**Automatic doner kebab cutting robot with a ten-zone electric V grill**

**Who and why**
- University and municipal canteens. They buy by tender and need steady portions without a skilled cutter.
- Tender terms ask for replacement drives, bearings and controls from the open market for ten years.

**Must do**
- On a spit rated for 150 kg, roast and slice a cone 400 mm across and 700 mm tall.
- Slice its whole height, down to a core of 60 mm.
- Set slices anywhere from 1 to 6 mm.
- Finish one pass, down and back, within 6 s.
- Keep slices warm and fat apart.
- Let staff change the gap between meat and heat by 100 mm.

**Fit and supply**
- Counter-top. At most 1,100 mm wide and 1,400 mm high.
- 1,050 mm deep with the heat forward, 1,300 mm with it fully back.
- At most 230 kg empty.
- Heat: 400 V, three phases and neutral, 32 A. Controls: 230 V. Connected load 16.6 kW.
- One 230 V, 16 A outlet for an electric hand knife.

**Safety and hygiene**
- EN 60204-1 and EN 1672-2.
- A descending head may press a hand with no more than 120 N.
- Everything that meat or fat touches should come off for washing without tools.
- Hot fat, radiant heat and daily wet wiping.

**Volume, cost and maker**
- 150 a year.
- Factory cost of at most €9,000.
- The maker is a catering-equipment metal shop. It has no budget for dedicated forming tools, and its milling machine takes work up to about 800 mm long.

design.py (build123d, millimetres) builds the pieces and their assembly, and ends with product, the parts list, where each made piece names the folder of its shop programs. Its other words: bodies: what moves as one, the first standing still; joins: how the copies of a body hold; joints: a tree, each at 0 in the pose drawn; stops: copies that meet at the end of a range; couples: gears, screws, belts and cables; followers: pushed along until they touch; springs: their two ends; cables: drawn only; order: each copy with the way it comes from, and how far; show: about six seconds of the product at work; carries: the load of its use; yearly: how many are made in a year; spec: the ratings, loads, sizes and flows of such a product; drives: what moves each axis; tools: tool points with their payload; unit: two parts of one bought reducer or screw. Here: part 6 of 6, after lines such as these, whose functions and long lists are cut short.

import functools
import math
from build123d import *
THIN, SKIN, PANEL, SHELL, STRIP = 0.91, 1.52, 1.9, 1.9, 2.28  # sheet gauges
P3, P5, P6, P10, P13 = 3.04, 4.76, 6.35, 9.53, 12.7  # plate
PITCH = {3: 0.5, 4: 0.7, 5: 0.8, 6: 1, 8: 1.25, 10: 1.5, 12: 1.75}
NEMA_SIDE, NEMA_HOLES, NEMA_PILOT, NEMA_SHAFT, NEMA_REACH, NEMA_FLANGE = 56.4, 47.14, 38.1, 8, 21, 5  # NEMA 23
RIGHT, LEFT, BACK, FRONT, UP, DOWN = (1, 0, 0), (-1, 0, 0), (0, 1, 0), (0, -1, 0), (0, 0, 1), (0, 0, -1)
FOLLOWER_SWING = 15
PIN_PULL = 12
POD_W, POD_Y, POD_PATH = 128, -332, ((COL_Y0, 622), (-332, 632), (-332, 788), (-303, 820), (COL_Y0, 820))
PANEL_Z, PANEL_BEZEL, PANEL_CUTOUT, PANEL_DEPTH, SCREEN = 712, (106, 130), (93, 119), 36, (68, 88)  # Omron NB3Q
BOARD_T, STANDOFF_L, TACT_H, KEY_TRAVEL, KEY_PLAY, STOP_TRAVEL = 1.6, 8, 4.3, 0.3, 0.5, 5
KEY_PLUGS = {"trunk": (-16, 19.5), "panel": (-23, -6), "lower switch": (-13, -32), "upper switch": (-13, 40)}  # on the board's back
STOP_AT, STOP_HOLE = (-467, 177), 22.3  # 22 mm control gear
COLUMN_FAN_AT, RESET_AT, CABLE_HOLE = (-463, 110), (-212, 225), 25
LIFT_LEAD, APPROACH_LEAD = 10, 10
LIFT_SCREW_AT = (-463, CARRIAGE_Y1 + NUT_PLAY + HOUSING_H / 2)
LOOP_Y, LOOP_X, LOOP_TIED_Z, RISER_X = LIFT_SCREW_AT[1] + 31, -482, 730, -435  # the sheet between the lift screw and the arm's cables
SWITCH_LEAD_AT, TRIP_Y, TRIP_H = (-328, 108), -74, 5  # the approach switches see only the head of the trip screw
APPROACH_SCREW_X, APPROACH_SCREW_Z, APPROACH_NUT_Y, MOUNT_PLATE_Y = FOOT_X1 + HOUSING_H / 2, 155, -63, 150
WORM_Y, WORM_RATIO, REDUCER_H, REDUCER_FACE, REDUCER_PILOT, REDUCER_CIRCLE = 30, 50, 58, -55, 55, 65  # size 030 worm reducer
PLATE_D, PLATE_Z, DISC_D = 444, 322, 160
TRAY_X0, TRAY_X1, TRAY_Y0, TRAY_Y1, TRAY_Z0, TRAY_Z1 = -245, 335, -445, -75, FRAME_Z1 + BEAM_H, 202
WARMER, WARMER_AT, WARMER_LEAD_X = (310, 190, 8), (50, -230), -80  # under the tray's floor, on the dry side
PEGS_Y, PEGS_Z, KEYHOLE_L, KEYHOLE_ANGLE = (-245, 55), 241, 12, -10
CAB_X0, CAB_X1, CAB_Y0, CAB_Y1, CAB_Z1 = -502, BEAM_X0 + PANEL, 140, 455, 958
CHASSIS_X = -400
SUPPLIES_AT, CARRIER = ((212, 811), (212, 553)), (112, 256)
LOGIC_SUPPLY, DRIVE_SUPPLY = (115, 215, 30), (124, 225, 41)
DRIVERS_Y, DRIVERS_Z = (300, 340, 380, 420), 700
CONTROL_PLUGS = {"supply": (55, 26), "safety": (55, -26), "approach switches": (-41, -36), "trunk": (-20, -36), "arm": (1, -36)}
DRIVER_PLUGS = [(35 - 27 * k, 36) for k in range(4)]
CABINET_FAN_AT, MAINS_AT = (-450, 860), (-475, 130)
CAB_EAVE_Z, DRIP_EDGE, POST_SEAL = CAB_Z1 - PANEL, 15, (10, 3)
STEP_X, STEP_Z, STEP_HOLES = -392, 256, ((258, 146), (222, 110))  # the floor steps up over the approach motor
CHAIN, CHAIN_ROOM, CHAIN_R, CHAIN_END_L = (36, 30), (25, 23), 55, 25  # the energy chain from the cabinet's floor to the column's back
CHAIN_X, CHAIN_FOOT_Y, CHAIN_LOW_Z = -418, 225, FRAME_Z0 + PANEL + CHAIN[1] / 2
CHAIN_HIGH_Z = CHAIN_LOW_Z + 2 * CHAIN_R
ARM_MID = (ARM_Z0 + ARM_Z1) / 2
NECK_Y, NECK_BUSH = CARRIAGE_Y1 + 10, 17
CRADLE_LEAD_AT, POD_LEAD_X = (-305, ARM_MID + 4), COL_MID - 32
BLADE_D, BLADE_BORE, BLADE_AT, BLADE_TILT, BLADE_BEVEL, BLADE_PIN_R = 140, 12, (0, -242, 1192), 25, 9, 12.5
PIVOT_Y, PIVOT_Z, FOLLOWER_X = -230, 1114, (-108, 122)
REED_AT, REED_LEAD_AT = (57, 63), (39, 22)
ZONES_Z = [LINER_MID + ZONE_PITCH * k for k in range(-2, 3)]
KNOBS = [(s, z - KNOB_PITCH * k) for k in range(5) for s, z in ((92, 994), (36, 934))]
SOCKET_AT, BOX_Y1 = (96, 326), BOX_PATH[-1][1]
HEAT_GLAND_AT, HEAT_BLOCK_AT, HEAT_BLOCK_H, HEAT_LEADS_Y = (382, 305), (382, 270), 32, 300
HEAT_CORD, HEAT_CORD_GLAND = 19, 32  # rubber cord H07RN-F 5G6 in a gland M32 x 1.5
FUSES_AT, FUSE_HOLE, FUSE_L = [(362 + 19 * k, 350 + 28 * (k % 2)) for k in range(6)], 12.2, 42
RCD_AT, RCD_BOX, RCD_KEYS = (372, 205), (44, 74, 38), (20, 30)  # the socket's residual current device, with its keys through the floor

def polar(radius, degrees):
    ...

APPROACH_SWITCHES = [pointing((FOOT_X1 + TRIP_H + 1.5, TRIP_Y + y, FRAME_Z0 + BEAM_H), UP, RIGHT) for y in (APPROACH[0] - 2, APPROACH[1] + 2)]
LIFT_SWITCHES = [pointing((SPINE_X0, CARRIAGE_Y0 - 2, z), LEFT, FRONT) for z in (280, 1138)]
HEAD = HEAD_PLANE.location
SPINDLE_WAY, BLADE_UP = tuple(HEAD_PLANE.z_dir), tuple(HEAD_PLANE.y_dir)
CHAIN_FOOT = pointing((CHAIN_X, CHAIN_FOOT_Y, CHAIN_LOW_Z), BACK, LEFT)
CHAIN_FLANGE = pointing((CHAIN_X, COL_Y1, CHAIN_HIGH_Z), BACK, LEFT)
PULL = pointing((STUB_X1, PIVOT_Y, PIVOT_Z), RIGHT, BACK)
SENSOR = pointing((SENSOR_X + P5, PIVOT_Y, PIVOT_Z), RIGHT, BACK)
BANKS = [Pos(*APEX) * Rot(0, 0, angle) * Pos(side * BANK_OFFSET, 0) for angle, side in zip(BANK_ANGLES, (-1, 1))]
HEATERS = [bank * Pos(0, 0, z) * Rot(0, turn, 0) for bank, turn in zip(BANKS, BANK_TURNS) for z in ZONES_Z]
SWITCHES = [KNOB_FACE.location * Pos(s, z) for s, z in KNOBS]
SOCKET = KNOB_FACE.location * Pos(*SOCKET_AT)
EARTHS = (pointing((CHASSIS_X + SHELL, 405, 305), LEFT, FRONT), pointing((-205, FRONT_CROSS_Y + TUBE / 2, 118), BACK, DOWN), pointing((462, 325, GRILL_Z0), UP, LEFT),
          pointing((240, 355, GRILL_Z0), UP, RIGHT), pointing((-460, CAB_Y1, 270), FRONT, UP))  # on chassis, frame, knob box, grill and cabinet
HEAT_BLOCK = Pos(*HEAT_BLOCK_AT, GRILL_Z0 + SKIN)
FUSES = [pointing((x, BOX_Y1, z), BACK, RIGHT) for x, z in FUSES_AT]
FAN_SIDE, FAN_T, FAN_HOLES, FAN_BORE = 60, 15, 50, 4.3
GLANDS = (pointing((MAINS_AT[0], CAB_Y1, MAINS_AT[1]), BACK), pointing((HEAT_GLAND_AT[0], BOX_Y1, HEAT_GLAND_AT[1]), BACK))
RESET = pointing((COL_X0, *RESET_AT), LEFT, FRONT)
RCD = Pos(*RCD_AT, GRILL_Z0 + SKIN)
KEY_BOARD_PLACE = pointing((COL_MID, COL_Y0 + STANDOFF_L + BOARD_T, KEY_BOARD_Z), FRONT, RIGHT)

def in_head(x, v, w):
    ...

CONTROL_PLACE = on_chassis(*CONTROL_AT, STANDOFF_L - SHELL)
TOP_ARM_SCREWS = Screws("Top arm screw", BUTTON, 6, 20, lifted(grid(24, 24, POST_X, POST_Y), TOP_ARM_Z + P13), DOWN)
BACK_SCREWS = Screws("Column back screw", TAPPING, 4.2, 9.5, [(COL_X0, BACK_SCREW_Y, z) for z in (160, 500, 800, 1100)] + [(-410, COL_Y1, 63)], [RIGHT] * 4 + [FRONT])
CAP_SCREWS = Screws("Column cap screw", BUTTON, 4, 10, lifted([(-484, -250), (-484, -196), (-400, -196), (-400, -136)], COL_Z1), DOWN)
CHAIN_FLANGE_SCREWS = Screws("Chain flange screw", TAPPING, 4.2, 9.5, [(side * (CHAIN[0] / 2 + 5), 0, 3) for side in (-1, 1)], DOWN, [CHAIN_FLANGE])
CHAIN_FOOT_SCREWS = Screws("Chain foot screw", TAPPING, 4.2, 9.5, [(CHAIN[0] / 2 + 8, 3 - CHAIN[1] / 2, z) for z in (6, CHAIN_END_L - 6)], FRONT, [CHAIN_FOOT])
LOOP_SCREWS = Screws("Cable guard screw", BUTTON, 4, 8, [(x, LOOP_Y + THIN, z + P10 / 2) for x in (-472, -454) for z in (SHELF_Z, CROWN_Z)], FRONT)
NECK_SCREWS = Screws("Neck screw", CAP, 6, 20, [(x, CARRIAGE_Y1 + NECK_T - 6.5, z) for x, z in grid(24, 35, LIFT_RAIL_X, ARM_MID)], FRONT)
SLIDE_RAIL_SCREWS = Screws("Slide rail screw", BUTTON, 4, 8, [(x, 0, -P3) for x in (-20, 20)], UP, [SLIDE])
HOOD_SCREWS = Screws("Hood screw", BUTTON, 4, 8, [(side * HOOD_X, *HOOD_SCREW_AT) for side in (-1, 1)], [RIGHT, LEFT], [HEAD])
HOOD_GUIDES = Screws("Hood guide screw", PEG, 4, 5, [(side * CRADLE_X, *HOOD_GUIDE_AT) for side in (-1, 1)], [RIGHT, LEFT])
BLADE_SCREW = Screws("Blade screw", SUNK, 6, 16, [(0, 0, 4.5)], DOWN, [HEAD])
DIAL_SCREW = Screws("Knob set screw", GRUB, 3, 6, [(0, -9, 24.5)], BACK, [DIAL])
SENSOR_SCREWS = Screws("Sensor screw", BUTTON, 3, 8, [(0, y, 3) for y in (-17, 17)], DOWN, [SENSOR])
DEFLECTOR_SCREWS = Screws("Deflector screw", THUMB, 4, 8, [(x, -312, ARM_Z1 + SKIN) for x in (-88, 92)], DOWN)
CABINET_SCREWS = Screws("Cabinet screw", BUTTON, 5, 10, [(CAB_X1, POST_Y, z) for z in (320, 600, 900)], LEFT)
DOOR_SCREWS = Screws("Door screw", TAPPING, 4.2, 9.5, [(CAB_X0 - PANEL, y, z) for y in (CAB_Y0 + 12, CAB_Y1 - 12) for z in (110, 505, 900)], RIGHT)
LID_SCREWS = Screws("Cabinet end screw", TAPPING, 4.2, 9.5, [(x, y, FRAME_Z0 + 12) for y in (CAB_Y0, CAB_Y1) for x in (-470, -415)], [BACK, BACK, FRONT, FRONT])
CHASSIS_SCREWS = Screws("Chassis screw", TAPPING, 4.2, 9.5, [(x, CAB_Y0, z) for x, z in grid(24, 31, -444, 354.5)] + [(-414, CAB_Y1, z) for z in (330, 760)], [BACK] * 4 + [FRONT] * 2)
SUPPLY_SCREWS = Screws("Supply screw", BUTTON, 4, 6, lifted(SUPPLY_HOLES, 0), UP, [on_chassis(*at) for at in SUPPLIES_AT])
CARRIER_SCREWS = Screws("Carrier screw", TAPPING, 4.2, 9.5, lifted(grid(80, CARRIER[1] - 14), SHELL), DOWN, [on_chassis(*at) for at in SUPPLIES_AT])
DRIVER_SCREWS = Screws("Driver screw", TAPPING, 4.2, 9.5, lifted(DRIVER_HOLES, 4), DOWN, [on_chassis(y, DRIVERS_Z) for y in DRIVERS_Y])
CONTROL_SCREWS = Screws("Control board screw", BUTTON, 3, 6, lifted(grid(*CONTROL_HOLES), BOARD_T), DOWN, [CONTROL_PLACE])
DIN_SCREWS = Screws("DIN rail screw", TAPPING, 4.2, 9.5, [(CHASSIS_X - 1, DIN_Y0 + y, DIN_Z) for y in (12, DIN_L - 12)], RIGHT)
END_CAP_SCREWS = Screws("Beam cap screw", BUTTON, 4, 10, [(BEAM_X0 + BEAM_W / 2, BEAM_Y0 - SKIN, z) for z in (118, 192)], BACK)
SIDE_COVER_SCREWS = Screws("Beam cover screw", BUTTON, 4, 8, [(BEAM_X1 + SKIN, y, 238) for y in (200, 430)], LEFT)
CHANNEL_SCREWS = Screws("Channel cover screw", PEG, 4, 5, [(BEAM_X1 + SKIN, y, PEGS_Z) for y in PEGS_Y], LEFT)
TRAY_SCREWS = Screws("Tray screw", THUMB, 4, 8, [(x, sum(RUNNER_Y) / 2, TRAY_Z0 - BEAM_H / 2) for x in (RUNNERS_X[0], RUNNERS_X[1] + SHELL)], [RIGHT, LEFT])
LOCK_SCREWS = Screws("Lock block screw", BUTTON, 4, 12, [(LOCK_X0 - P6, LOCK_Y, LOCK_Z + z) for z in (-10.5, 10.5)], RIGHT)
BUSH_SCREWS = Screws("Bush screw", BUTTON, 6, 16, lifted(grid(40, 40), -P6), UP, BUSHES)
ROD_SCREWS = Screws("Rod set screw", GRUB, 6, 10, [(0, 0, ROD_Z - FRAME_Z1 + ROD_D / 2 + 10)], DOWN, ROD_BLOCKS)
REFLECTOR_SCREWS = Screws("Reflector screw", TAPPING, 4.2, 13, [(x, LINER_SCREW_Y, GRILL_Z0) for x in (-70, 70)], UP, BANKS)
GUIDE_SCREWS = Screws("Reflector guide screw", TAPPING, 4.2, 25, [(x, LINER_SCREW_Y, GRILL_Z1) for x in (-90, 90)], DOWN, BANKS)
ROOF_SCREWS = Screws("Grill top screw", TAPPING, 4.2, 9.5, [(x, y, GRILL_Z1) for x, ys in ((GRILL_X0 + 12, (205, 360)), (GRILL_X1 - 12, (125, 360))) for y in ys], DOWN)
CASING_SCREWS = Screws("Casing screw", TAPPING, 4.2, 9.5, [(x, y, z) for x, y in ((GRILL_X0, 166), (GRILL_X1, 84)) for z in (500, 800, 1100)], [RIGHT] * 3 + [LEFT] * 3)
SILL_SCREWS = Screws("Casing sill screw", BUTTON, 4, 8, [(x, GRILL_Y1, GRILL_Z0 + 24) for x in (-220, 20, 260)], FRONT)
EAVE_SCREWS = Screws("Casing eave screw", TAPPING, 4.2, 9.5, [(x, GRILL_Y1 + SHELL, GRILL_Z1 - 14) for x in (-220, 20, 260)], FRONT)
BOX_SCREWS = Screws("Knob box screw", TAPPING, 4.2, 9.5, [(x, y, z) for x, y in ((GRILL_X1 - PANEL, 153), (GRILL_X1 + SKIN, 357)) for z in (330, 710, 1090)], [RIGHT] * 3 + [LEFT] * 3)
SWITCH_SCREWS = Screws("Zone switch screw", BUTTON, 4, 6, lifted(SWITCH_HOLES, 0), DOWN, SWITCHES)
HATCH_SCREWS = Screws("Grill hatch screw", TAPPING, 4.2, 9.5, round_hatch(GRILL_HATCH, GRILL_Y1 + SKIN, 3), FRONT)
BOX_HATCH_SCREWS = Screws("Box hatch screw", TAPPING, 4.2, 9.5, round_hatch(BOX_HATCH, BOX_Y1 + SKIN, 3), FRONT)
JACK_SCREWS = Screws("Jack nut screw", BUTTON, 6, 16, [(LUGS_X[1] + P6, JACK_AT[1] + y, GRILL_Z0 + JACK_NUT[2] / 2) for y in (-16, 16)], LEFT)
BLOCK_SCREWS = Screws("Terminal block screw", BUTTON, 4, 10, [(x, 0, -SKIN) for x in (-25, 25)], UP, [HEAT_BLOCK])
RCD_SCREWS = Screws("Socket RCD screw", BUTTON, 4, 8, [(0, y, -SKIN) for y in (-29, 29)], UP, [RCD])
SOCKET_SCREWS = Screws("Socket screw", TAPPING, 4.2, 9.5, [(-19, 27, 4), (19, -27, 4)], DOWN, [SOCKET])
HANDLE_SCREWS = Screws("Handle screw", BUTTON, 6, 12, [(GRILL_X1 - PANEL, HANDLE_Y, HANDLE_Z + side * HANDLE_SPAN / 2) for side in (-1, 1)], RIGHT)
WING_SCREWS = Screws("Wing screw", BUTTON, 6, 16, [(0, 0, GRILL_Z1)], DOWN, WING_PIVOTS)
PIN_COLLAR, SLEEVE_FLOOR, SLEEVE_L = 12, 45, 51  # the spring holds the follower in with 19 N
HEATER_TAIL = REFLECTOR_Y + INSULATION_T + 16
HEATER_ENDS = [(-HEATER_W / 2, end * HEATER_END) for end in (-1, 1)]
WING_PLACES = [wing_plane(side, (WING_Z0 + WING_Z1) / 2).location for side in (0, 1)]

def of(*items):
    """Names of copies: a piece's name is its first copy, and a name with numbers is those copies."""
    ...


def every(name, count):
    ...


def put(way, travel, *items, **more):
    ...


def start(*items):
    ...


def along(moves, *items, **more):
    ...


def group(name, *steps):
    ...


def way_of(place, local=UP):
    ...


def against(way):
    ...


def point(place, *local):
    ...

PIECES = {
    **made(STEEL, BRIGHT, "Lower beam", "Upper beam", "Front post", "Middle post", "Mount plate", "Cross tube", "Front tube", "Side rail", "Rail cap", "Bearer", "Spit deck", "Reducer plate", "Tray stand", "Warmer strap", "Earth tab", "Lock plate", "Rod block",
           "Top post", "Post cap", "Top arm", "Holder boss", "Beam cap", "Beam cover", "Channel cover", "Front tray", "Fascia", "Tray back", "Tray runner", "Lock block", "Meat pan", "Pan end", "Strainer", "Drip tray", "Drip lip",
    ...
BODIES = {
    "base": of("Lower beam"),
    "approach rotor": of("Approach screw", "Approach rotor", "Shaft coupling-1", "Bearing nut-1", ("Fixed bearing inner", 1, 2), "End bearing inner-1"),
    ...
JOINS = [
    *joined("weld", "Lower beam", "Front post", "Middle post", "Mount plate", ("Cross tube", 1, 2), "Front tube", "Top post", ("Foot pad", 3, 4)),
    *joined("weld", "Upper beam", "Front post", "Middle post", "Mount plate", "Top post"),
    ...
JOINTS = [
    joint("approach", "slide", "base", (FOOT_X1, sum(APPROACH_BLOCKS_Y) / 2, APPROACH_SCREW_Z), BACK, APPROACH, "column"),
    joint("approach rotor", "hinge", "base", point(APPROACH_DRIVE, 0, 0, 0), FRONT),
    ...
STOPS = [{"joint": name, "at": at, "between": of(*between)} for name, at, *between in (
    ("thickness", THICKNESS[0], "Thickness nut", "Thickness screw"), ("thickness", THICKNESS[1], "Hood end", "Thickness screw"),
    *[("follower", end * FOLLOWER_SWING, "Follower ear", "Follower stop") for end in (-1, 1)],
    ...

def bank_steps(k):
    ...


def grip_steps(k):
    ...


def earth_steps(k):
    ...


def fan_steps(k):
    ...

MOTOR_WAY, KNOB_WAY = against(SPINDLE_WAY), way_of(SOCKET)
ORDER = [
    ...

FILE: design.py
    group("arm", start("Arm shell"), put(DOWN, 65, "Clinch nut-3"), put(DOWN, 10, "Arm floor"), put(LEFT, 10, "Arm root"), put(LEFT, 10, "Neck"), put(BACK, 70, "Sensor plate"), put(RIGHT, 10, "Cradle"), put(RIGHT, 10, "Head stub"),
          put(RIGHT, 10, "Pin plate"), put(RIGHT, 15, "Pin sleeve"), put(LEFT, 80, "Cable bush"), put(RIGHT, 10, "Cradle grommet"), put(RIGHT, 25, "Follower stop"), put(RIGHT, 30, "Sensor body", "Sensor rotor"), *SENSOR_SCREWS.steps(),
          put(LEFT, 55, "Pin spring"), put(LEFT, 70, "Pull pin"), put(RIGHT, 20, "Ball knob"),
          along([(6, 0, 0), (0, 70, 0)], "@follower", aside={name: [PIN_PULL, 0, 0] for name in of("Pull pin", "Ball knob")}),
          put(UP, 80, "@cutter"), *SLIDE_RAIL_SCREWS.steps(), along([(0, -16, 0), tuple(120 * Vector(BLADE_UP))], "@hood"), *HOOD_SCREWS.steps(), *HOOD_GUIDES.steps(), put(FRONT, 20, "Thickness knob"), *DIAL_SCREW.steps(),
          put(SPINDLE_WAY, 30, "Blade"), put(SPINDLE_WAY, 20, "Blade clamp"), *BLADE_SCREW.steps(), put(BLADE_UP, 120, "@blade cover"), put(RIGHT, 15, "Cover screw-1"), put(LEFT, 15, "Cover screw-2"),
          put(FRONT, 170, "@deflector"), *DEFLECTOR_SCREWS.steps()),
    put(BACK, 60, "@arm"), *NECK_SCREWS.steps(), put(BACK, 35, ("Neck pin", 1, 2)), put(BACK, 25, "Cable guard"), *LOOP_SCREWS.steps(),
    group("column back", start("Column back"), *fan_steps(0), put(BACK, 10, "Chain flange"), *CHAIN_FLANGE_SCREWS.steps(), put(FRONT, 20, "Slot strip")),
    put(BACK, 70, "@column back"), *BACK_SCREWS.steps(), put(UP, 25, "Column cap"), *CAP_SCREWS.steps(),
    *[group(f"supply {k + 1}", start(name), put(RIGHT, 10, f"Supply carrier-{k + 1}"), *SUPPLY_SCREWS.steps(k)) for k, name in enumerate(("Logic supply", "Drive supply"))],
    group("chassis", start("Chassis"), put(RIGHT, 15, every("Control standoff", 4)), *earth_steps(0), put(LEFT, 50, "Control board", ("Stepper driver", 1, 2), "Servo driver", "Blade driver", "DIN rail"),
          put(LEFT, 50, "@supply 1"), put(LEFT, 50, "@supply 2"), *CARRIER_SCREWS.steps(), *CONTROL_SCREWS.steps(), *DRIVER_SCREWS.steps(), *DIN_SCREWS.steps(), put(LEFT, 50, ("Contactor", 1, 2), "Safety relay", "Breaker", "Terminal row")),
    group("cabinet floor", start("Cabinet floor"), put(RIGHT, 10, ("Grommet", 7, 8)), put(LEFT, 120, "Chain foot"), *CHAIN_FOOT_SCREWS.steps()),
    group("cabinet", start("Cabinet"), put(UP, 20, "Cabinet roof"), put(DOWN, 890, "@chassis"), *CHASSIS_SCREWS.steps(), *earth_steps(4), *fan_steps(1), put(BACK, 15, "Gland-1"), put(FRONT, 15, "Gland nut-1"), put(DOWN, 210, "@cabinet floor"),
          *LID_SCREWS.steps()),
    put(UP, 1130, "@cabinet"), *CABINET_SCREWS.steps(), put(UP, 230, "Post seal"), along([(0, 0, -DRIP_EDGE), (-20, 0, 0)], "Cabinet door"), *DOOR_SCREWS.steps(),
    put(FRONT, 20, "Beam cap"), *END_CAP_SCREWS.steps(), put(UP, 170, "Beam cover"), *SIDE_COVER_SCREWS.steps(), *CHANNEL_SCREWS.steps(),
    bank_steps(0), bank_steps(1),
    group("knob box", start("Knob box"), put(UP, 10, "Box top"), put(DOWN, 10, "Box floor"), *earth_steps(2), put(BACK, 15, "Heater cord gland"), put(FRONT, 15, "Heater cord gland nut"),
          put(BACK, 50, every("Fuse holder", 5), "Socket fuse holder"), put(FRONT, 45, every("Fuse holder nut", 6)), put(LEFT, 140, "Heater terminals"), *BLOCK_SCREWS.steps(), along([(0, 0, 5), (-140, 0, 0)], "Socket RCD"), *RCD_SCREWS.steps(),
          *[along([tuple(24 * Vector(against(KNOB_WAY))), (-140, 30, 0)], f"Zone switch-{k}", f"Zone shaft-{k}") for k in range(1, 11)], *SWITCH_SCREWS.steps(),
          put(KNOB_WAY, 25, every("Zone knob", 10)), put(KNOB_WAY, 40, "Socket"), *SOCKET_SCREWS.steps()),
    group("casing", start("Grill casing"), put(RIGHT, 10, every("Grommet", 5), "Handle"), *HANDLE_SCREWS.steps(), put(RIGHT, 20, "@knob box"), *BOX_SCREWS.steps(),
          put(BACK, 30, "Box hatch"), *BOX_HATCH_SCREWS.steps()),
    group("grill top", start("Grill top"), *WING_SCREWS.steps(), put(DOWN, 20, ("Wing screw nut", 1, 2))),
    group("grill hatch", start("Grill hatch"), put(FRONT, 20, "Heat shield")),
    group("grill carriage", start("Carriage tie"), put(LEFT, 10, "Left side"), put(RIGHT, 10, "Right side"), put(UP, 10, "Jack pad"), put(RIGHT, 10, "Lock lug"), put(FRONT, 20, "Lock bar"),
          put(DOWN, 60, every("Bush", 4)), *BUSH_SCREWS.steps()),
    group("grill", start("Grill floor"), put(DOWN, 30, "Left lug", "Right lug"), put(UP, 30, "Grill front"), put(UP, 30, every("Wing pin", 4)), put(UP, 860, every("Pane channel", 4)), *earth_steps(3),
          put(UP, 860, ("Pane", 1, 2)), *grip_steps(0), *grip_steps(1),  # in use a pane goes in through its window, top edge first and with its grip on
          *[put(way_of(bank, BACK), 40, f"@bank {k}") for k, bank in enumerate(BANKS, 1)], *REFLECTOR_SCREWS.steps(), put(UP, 860, "@casing"), *CASING_SCREWS.steps(), *SILL_SCREWS.steps(),
          put(UP, 860, ("Wing", 1, 2)), put(UP, 10, ("Wave washer", 1, 2)), put(UP, 30, "@grill top"), *ROOF_SCREWS.steps(), *GUIDE_SCREWS.steps(), *EAVE_SCREWS.steps(),
          *[along([(0, 0, -15), way_of(place, (90, 12, 0))], f"Wing nut-{k}") for k, place in enumerate(WING_PLACES, 1)],
          put(BACK, 25, "@grill hatch"), *HATCH_SCREWS.steps(), put(LEFT, 20, "Jack nut"), *JACK_SCREWS.steps(),
          put(DOWN, 90, "@grill carriage"), put(LEFT, 25, "Tilt pin-1"), put(RIGHT, 25, ("Tilt pin", 2, 3)), put(RIGHT, 15, "Tilt pin nut-1"), put(LEFT, 15, ("Tilt pin nut", 2, 3)), put(UP, 85, "Jack screw")),
    put(UP, 1120, "@grill"), put(BACK, 420, "Left rod", "Right rod"), *ROD_SCREWS.steps(),
    put(FRONT, 190, "Lock block"), *LOCK_SCREWS.steps(), put(RIGHT, 20, "Lock knob"),
    group("tray", start("Front tray"), put(FRONT, 20, "Fascia"), put(BACK, 10, "Tray back"), put(DOWN, 10, ("Tray runner", 1, 2)), put(DOWN, 40, ("Bumper", 1, 2))),
    group("meat pan", start("Meat pan"), put(LEFT, 10, "Pan end-1"), put(RIGHT, 10, "Pan end-2")),
    put(UP, 40, "Pan warmer"), put(FRONT, 450, "@tray"), *TRAY_SCREWS.steps(), put(UP, 100, "@meat pan"), put(UP, 100, "Strainer"),
    group("drip tray", start("Drip tray"), put(UP, 20, "Tray collar"), put(FRONT, 10, "Drip lip")), along([(0, 0, 60), (0, -900, 0)], "@drip tray"), put(UP, 40, ("Lid", 1, 2)),
    along([(0, *polar(-KEYHOLE_L, KEYHOLE_ANGLE)), (25, 0, 1), (0, 0, 14), (0, -620, 0)], "Channel cover"),
    group("spit", start("Spit foot"), put(UP, 10, "Foot disc"), put(UP, 35, "Spit bar"), put(UP, 10, "Spit tip"), put(DOWN, 35, "Foot seat")), put(UP, 60, "@spit"), along([(0, 0, 5), (0, -240, 0)], "Meat plate"),
    group("top arm", start("Top arm"), put(UP, 25, "Holder boss")), put(UP, 40, "@top arm"), *TOP_ARM_SCREWS.steps(), group("holder", start("Spit holder"), put(DOWN, 25, "Holder bush")), put(UP, 100, "@holder"), put(RIGHT, 20, "Holder screw"),
]


def cable(d, finish, *legs):
    """Each leg is a body and the corners of the cable's way on it. Between two legs the cable hangs free."""
    through = []
    for body, *corners in legs:
        corners = [Vector(c) for c in corners]
        ways = [(b - a).normalized() for a, b in zip(corners, corners[1:])]
        stations = [(corners[0], ways[0])]
        for corner, before, after in zip(corners[1:], ways, ways[1:]):
            back = 3.6 * d * math.tan(math.radians(before.get_angle(after)) / 2)
            stations += [(corner - before * back, before), (corner + after * back, after)]
        through += [[body, [round(v, 2) for v in at], [round(v, 4) for v in way]] for at, way in stations + [(corners[-1], ways[-1])]]
    return {"d": d, "finish": finish, "through": through}


def wiring(d, *corners):
    return cable(d, GREY, ("base", *corners))


def to_column(d, across, down, inside, column, *more):
    """Through the energy chain, each cable at its own place across it. Down is where it comes to the cabinet's floor."""
    x, low, high = CHAIN_X + across[0], CHAIN_LOW_Z - across[1], CHAIN_HIGH_Z + across[1]
    return cable(d, BLACK, ("base", *inside, (*down, 170), (*down, low + 20), (x, down[1], low), (x, CHAIN_BEND_Y[0], low)),
                 ("column", (x, CHAIN_BEND_Y[1], high), (x, column[0], high), *column[1:]), *more)


def riser(x, lane):
    """From the chain up the cable guard, and over to the fixed end of the lift's loop."""
    up, down, top = RISER_X + lane, LOOP_X - lane, LOOP_TIED_Z + 60 + lane
    return [-123, (CHAIN_X + x, RISER_Y, 245), (up, RISER_Y, 310), (up, RISER_Y, top), (down, HANGING_Y, top), (down, HANGING_Y, LOOP_TIED_Z)]


def into_arm(x, z):
    return [(x, HANGING_Y, 1060), (x, HANGING_Y, ARM_MID + z), (x, NECK_Y, ARM_MID + z), (-352, NECK_Y, ARM_MID + z)]


def over_step(dy, dz, from_x, to_x):
    """Through the lower grommet in the cabinet's floor."""
    y, z = STEP_HOLES[1]
    return [(x, y + dy, z + dz) for x in (from_x, to_x)]


def from_driver(k, dy, x, y):
    return [(-471, DRIVERS_Y[k] + dy, DRIVERS_Z - 44), (-471, DRIVERS_Y[k] + dy, 600), (x, y, 540), (x, y, 310)]


def control_plug(at, out=0):
    return point(CONTROL_PLACE, *at, BOARD_T + out)


def key_plug(name, out=0):
    return point(KEY_BOARD_PLACE, *KEY_PLUGS[name], -out)


def from_board(name, out):
    bend = control_plug(CONTROL_PLUGS[name], out)
    return [control_plug(CONTROL_PLUGS[name]), bend, (*bend[:2], 300)]


def from_supply(k, y, x):
    """Straight out of a supply's terminals."""
    z = SUPPLIES_AT[k][1] - (LOGIC_SUPPLY, DRIVE_SUPPLY)[k][1] / 2 + 7.5
    return [(SUPPLY_X, y, z), (x, y, z)]


def link(d, x, start, end, z):
    """A wire between two devices on the rail, over or under it."""
    return wiring(d, (x, *start), (x, start[0], z), (x, end[0], z), (x, *end))


def heater_leads(k):
    """Zone switch k feeds both ends of its heater."""
    side, z, switch = 1 - k % 2, ZONES_Z[4 - k // 2], SWITCHES[k]
    for end, (x, dz) in zip((-1, 1), HEATER_ENDS):
        heater, y, level = HEATERS[5 * side + 4 - k // 2], HEAT_LEADS_Y - 8 * side + 4, z + 4 * end
        tail, behind = point(heater, x, HEATER_TAIL, dz), point(heater, x, HEATER_TAIL + 31, dz)
        detour = [] if side else [(260, *behind[1:])]
        yield cable(3, "white rubber", ("grill", point(switch, 8 * end, 12, -SKIN - 32), point(switch, 8 * end, 12, -52), (372, y, level), (315, y, level), *detour, behind, tail))


def switch_feed(k):
    """Each of the first five fuses feeds the two zones of one level."""
    (x, z), switch = FUSES_AT[k // 2], SWITCHES[k]
    x, behind = x + 2.2 * (-1) ** k, point(switch, 0, -12, -56)
    return cable(4, "white rubber", ("grill", (x, FUSE_TAB_Y, z + 4.5), (x, FUSE_TAB_Y, behind[2]), behind, point(switch, 0, -12, -SKIN - 32)))


def fuse_feed(k):
    x, z = FUSES_AT[k]
    return cable(3, "white rubber", ("grill", point(HEAT_BLOCK, 12 * k - 28, -8, HEAT_BLOCK_H), (x, HEAT_BLOCK_AT[1], z), (x, BOX_Y1 - FUSE_L, z)))


BLACK, GREY, EARTH = "black rubber", "grey plastic", "green and yellow plastic"

SUPPLY_X, RISER_Y, HANGING_Y, FUSE_TAB_Y = CHASSIS_X - SHELL - 16, LOOP_Y + 4.6, LOOP_Y + 12.5, BOX_Y1 - 27
CHAIN_BEND_Y, WARMER_LEAD_Z = (CHAIN_FOOT_Y + CHAIN_END_L + 5, 180), TRAY_Z0 - WARMER[2] / 2
# Mains, 230 V 10 A: cord, terminal row, breaker with 30 mA trip; from there both supplies and the pan warmer (0.7 A). Chassis, cabinet and frame each have an earth wire and stud.
# 48 V 12.5 A (25 A for 5 s) from the drive supply, through two contactors in series, to the four drivers. Lift: 6 A, 18 A for a second; blade: 2.6 A, 6.5 A at its peak;
#   approach and spit draw 1 A and 2 A, and the spit stands while the lift moves: 12 A rated, 25.5 A with lift and blade both at their peaks, which the lift's driver limits to 24.
#   Cables: lift 4 x 1.5 mm2 (7.5), its encoder and brake (7); blade 3 x 0.75 mm2 with the Hall wires (7); steppers 4 x 0.5 mm2 with the encoder (8).
# 24 V 8.8 A from the logic supply to four fuses in the terminal row: safety relay and coils (0.6 A); control board, with panel, brake and the blade driver's logic (1 A); each fan (0.1 A).
# The stop button and the cover's coded switch each open both channels of the safety relay, which drops both contactors: the drives lose their supply, the lift's brake falls in,
#   and a mirror contact closes the blade driver's brake input, which stops the blade in 0.2 s. The others are the relay's feedback. Only the reset button starts it again.
# The control board gives the drivers step, direction and enable. It reads the four limit switches, the follower's sensor (5 V) and the keys, and feeds the touch panel (24 V, RS-485).
#   The approach keeps the follower at 0 degrees, where the dial's slice holds. Going down, the lift stops as soon as its driver no longer feels the arm's weight.
# Heaters, 400 V three phases and neutral, 28 A: a cord of their own to the terminal block, then five 20 A fuses for two zones each (14 A) and one of 16 A for the socket, behind its 30 mA trip.
#   Phase and neutral go through each two-pole regulator to its heater (7 A, 1.5 mm2 glass-silicone). Knob box and grill each have an earth wire and stud.
CABLES = [
    cable(10, BLACK, ("base", (MAINS_AT[0], CAB_Y1 + 40, MAINS_AT[1]), (MAINS_AT[0], 412, MAINS_AT[1]), (MAINS_AT[0], 412, 215), (-420, 412, 290), (-420, 412, 332))),
    link(4, -420, (350, 388), (320, 402.5), 425),
    wiring(5, (-440, 324, 317.5), (-440, 324, 278), (-440, 260, 278), *from_supply(1, 260, -440)[::-1]),
    wiring(5, (-450, 312, 317.5), (-450, 312, 270), (-450, 270, 270), (-450, 270, 660), *from_supply(0, 250, -450)[::-1]),
    wiring(5, *from_supply(1, 187, -440), (-440, 187, 394)),
    link(5, -440, (190, 326), (230, 326), 303),
    *[wiring(5, (-456, 248 - 9 * k, 394), (-456, 248 - 9 * k, 596 + 8 * k), (-456, y, 596 + 8 * k), (-456, y, 650)) for k, y in enumerate(DRIVERS_Y)],
    wiring(4, *from_supply(0, 235, -444), (-444, 278.5, 680), (-444, 278.5, 465), (-425, 410, 445), (-425, 410, 388)),
    link(3, -413, (360, 388), (290, 422.5), 445),
    *[link(3, x, (290, 297.5), (y, 326), 283) for x, y in ((-425, 245), (-415, 175))],
    link(3, -408, (245, 394), (432, 650), 433),
    wiring(4, (-428, 372, 388), (-428, 372, 430), *[control_plug(CONTROL_PLUGS["supply"], out) for out in (38, 0)]),
    *[wiring(3, (x, 290, 422.5), (x, 290, 455), *[control_plug(CONTROL_PLUGS[name], out) for out in (20, 0)]) for x, name in ((-422, "safety"), (-434, "arm"))],
    *[wiring(3, control_plug(at), control_plug(at, 17.3), (-425, y + 8, 625), (-425, y + 8, 650)) for at, y in zip(DRIVER_PLUGS, DRIVERS_Y)],
    cable(3, BLACK, ("base", (-418, 425, 388), (-418, 425, 410), (-450, 443, 480), (-450, 443, CABINET_FAN_AT[1] - FAN_SIDE / 2))),
    wiring(8, *from_driver(0, -2, -492, 312), (-446, STEP_HOLES[0][0], 250), (-446, *STEP_HOLES[0]), (APPROACH_SCREW_X - NEMA_SIDE / 2, *STEP_HOLES[0])),
    wiring(8, *from_driver(1, -2, -492, 338), (-446, 226.5, 250), *over_step(4.5, 3.5, -446, -364), (-364, 226.5, 48), (-230, WORM_Y, 48), (REDUCER_FACE - 96, WORM_Y, 48)),
    wiring(4, (-428, 330, 317.5), (-428, 330, 255), (-453, 217.5, 225), *over_step(-4.5, -3.5, -453, -370), (-370, 217.5, 41), (-170, -100, 41),
           *[(WARMER_LEAD_X, y, z) for y, z in ((-100, 41), (-100, WARMER_LEAD_Z), (WARMER_AT[1] + WARMER[1] / 2, WARMER_LEAD_Z))]),
    cable(3, EARTH, ("base", (-415, 360, 332), (-415, 360, 305), point(EARTHS[0], 30, 0, SHELL + 2.5), point(EARTHS[0], 18, 0, SHELL + 2.5))),
    cable(3, EARTH, ("base", (-428, 352, 332), (-428, 352, 250), (-453, 233, 215), (-453, 225, 105), *over_step(3, -5, -410, -376), (-376, 225, 46), (-205, -30, 46),
                     point(EARTHS[1], 45, 0, SKIN + 2.5), point(EARTHS[1], 18, 0, SKIN + 2.5))),
    cable(3, EARTH, ("base", (-425, 392, 332), (-425, 392, 308), point(EARTHS[4], 38, 0, PANEL + 2.5), point(EARTHS[4], 18, 0, PANEL + 2.5))),
    cable(4, EARTH, ("grill", point(HEAT_BLOCK, 28, 15, 14), point(EARTHS[2], 38, 0, SKIN + 2.5), point(EARTHS[2], 18, 0, SKIN + 2.5))),
    cable(4, EARTH, ("grill", point(HEAT_BLOCK, -20, 10, HEAT_BLOCK_H), *[(x, HEAT_LEADS_Y, ZONES_Z[0]) for x in (366, 310)], point(EARTHS[3], 55, 0, P5 + 2.5), point(EARTHS[3], 18, 0, P5 + 2.5))),
    wiring(3, *from_board("approach switches", 45), (-440, 218, 235), *over_step(-4, 4, -440, SWITCH_LEAD_AT[0]), (SWITCH_LEAD_AT[0], 195, SWITCH_LEAD_AT[1]), point(APPROACH_SWITCHES[1], 33, 8, 10)),
    wiring(3, point(APPROACH_SWITCHES[1], 33, -8, 10), point(APPROACH_SWITCHES[0], 33, 8, 10)),
    cable(CHAIN[1], "black plastic", ("base", point(CHAIN_FOOT, 0, 0, CHAIN_END_L), (CHAIN_X, CHAIN_BEND_Y[0], CHAIN_LOW_Z)), ("column", (CHAIN_X, CHAIN_BEND_Y[1], CHAIN_HIGH_Z), point(CHAIN_FLANGE, 0, 0, CHAIN_END_L))),
    to_column(7.5, (8.2, -4.5), (-476.5, 179), from_driver(2, -5, -476.5, 372), [-133, (-405, -146, 120), (LIFT_SCREW_AT[0] + NEMA_SIDE / 2, -146, 120)]),
    to_column(7, (0.7, -4.5), (-484, 188), from_driver(2, 2.5, -484, 385), [-126, (-414, -126, 76), (-440, -139.5, 76)]),
    to_column(3.5, (-10.5, -4.5), (-496, 205), [(-428, 344, 332), (-428, 344, 300), (-496, 230, 230)], [-114, (-428.5, -114, 155), (-455, -110, 155), (-455, -110, COLUMN_FAN_AT[1] + FAN_SIDE / 2)]),
    to_column(5.5, (-5.8, -4.5), (-491, 197), [(-464, 290, 297.5), (-464, 290, 262)], [-122, (-423.8, -122, 96), (-428, -190, 96), (-467, -243, 96), (-467, -243, STOP_AT[1] - 20)]),
    cable(3, GREY, ("column", (-467, -240, STOP_AT[1] + 20), (-467, -240, RESET_AT[1]), (-467, *RESET_AT), point(RESET, 0, 0, -17))),
    to_column(6, (6.5, 4.5), (-456, 154), from_board("trunk", 48.3), [-157, (-398, -157, 66), (-430, -198, 66), (-490, -238, 66), (-490, -238, 850), key_plug("trunk", 29.4), key_plug("trunk")]),
    to_column(7, (-1.5, 4.5), (-471, 162), from_driver(3, -2, -471, 400), riser(-1.5, 3.5),
              ("arm", *into_arm(-407, -3.2), (-160, -303, 1114), (-40, -303, 1114)), ("cutter", (-36, -303, 1114), (-20, -303, 1114), tuple(in_head(-5, -27.6, -80)))),
    to_column(5.5, (-8.5, 4.5), (-463.5, 170), [(-456, 290, 297.5), (-456, 290, 255)], riser(-8.5, -3.5), ("arm", *into_arm(-414, 3.6), (-215, PIVOT_Y, PIVOT_Z), point(SENSOR, 0, 0, -20))),
    cable(3.2, BLACK, ("arm", point(SENSOR, -6, 5, -20), (-155, PIVOT_Y - 6, 1119), (-150, -307.8, 1119), (-41, -307.8, 1119)),
          ("cutter", point(HEAD, 37, -40, -72), point(HEAD, 37, -36, -29), point(HEAD, 38, 20.2, -32), point(HEAD, 38, 20.2, -6), point(HEAD, REED_AT[0], REED_AT[1] - 7, -6))),
    cable(4, GREY, ("column", key_plug("panel"), key_plug("panel", 19.4), (POD_LEAD_X, -248, PANEL_Z), (POD_LEAD_X, POD_Y + PANEL_DEPTH, PANEL_Z))),
    *[cable(3, GREY, ("column", key_plug(name), key_plug(name, 13.4), (-442, -250, place.position.Z), point(place, 47, 0, 11.7))) for place, name in zip(LIFT_SWITCHES, ("lower switch", "upper switch"))],
    cable(HEAT_CORD, BLACK, ("grill", point(GLANDS[1], 0, 0, 40), (HEAT_GLAND_AT[0], HEAT_BLOCK_AT[1] + 15, HEAT_GLAND_AT[1]))),
    cable(5, "white rubber", ("grill", (FUSES_AT[5][0], FUSE_TAB_Y, FUSES_AT[5][1] - 5), (FUSES_AT[5][0], FUSE_TAB_Y, 339), point(RCD, 13, 30, 57), point(RCD, 13, 30, RCD_BOX[2]))),
    cable(5, "white rubber", ("grill", point(RCD, -7, -5, RCD_BOX[2]), point(RCD, -7, -5, 65), point(SOCKET, 0, 8, -62), point(SOCKET, 0, 8, -30))),
    *[fuse_feed(k) for k in range(len(FUSES))],
    *[switch_feed(k) for k in range(len(KNOBS))],
    *[lead for k in range(len(KNOBS)) for lead in heater_leads(k)],
]

product = {
    "name": "Doner cutting robot with a ten-zone electric V grill",
    "yearly": 150,
    "pieces": PIECES,
    "bodies": BODIES,
    "joins": JOINS,
    "joints": JOINTS,
    "stops": STOPS,
    "couples": [
        {"follows": "approach rotor", "drive": "approach", "ratio": 360 / APPROACH_LEAD, "between": of("Approach screw", "Approach nut"), "unit": True},
        {"follows": "lift rotor", "drive": "lift", "ratio": 360 / LIFT_LEAD, "between": of("Lift screw", "Lift nut"), "unit": True},
        {"follows": "spit rotor", "drive": "spit", "ratio": WORM_RATIO, "between": of("Worm", "Worm wheel"), "unit": True},
        {"follows": "thickness", "drive": "dial", "ratio": PITCH[6] / 360, "between": of("Thickness nut", "Thickness screw")},
    ],
    "followers": [{"joint": "grill tilt", "between": of("Jack screw", "Jack pad"), "toward": 1}],
    "springs": [{"copy": "Pin spring-1", "from": ["pull pin", point(PULL, 0, 0, PIN_COLLAR)], "to": ["arm", point(PULL, 0, 0, SLEEVE_FLOOR)]}],
    "drives": [
        {"joint": "approach", "by": of("Approach motor", "Approach rotor"), "rated": 120, "peak": 120, "speed": 60},  # capped by the driver's current; the motor could give 200, and 340 at its peak
        {"joint": "lift", "by": of("Lift motor", "Lift rotor"), "rated": 340, "peak": 900, "speed": 300, "brake": True},
        {"joint": "spit", "by": of("Spit motor", "Spit rotor"), "rated": 15, "peak": 24, "speed": 60},
        {"joint": "blade", "by": of("Blade motor", "Blade rotor"), "rated": 0.32, "peak": 0.8, "speed": 18000},
    ],
    "tools": [{"on": "Blade guard-1", "at": point(HEAD, 0, -BLADE_D / 2, 0), "payload_kg": 4}, {"on": "Meat plate-1", "at": [0, 0, PLATE_Z + P3], "payload_kg": 150}],
    "carries": [{"on": of("Foot disc"), "newtons": 1500}],
    "cables": CABLES,
    "order": ORDER,
    "show": [
        {"light": True, "move": {"approach": 60, "blade": 720, "grill slide": 60}, "seconds": 0.8},
        {"move": {"lift": -660, "blade": 3600}, "seconds": 1.6},
        {"move": {"approach": 0, "blade": 4320, "follower": FOLLOWER_SWING}, "seconds": 0.5},
        {"move": {"lift": 0, "spit": 120, "blade": 5760}, "seconds": 1.1},
        {"move": {"approach": 130, "blade": 6480, "follower": 0, "grill slide": 0}, "seconds": 0.7},
        {"move": {"lift": -600, "blade": 9000}, "seconds": 1.3},
    ],
    "spec": {"grams": 205000, "volts": 230, "watts": 16600, "hot": {"Pan warmer-1": 80, **{name: 750 for name in every("Heater", 10)}}},
}
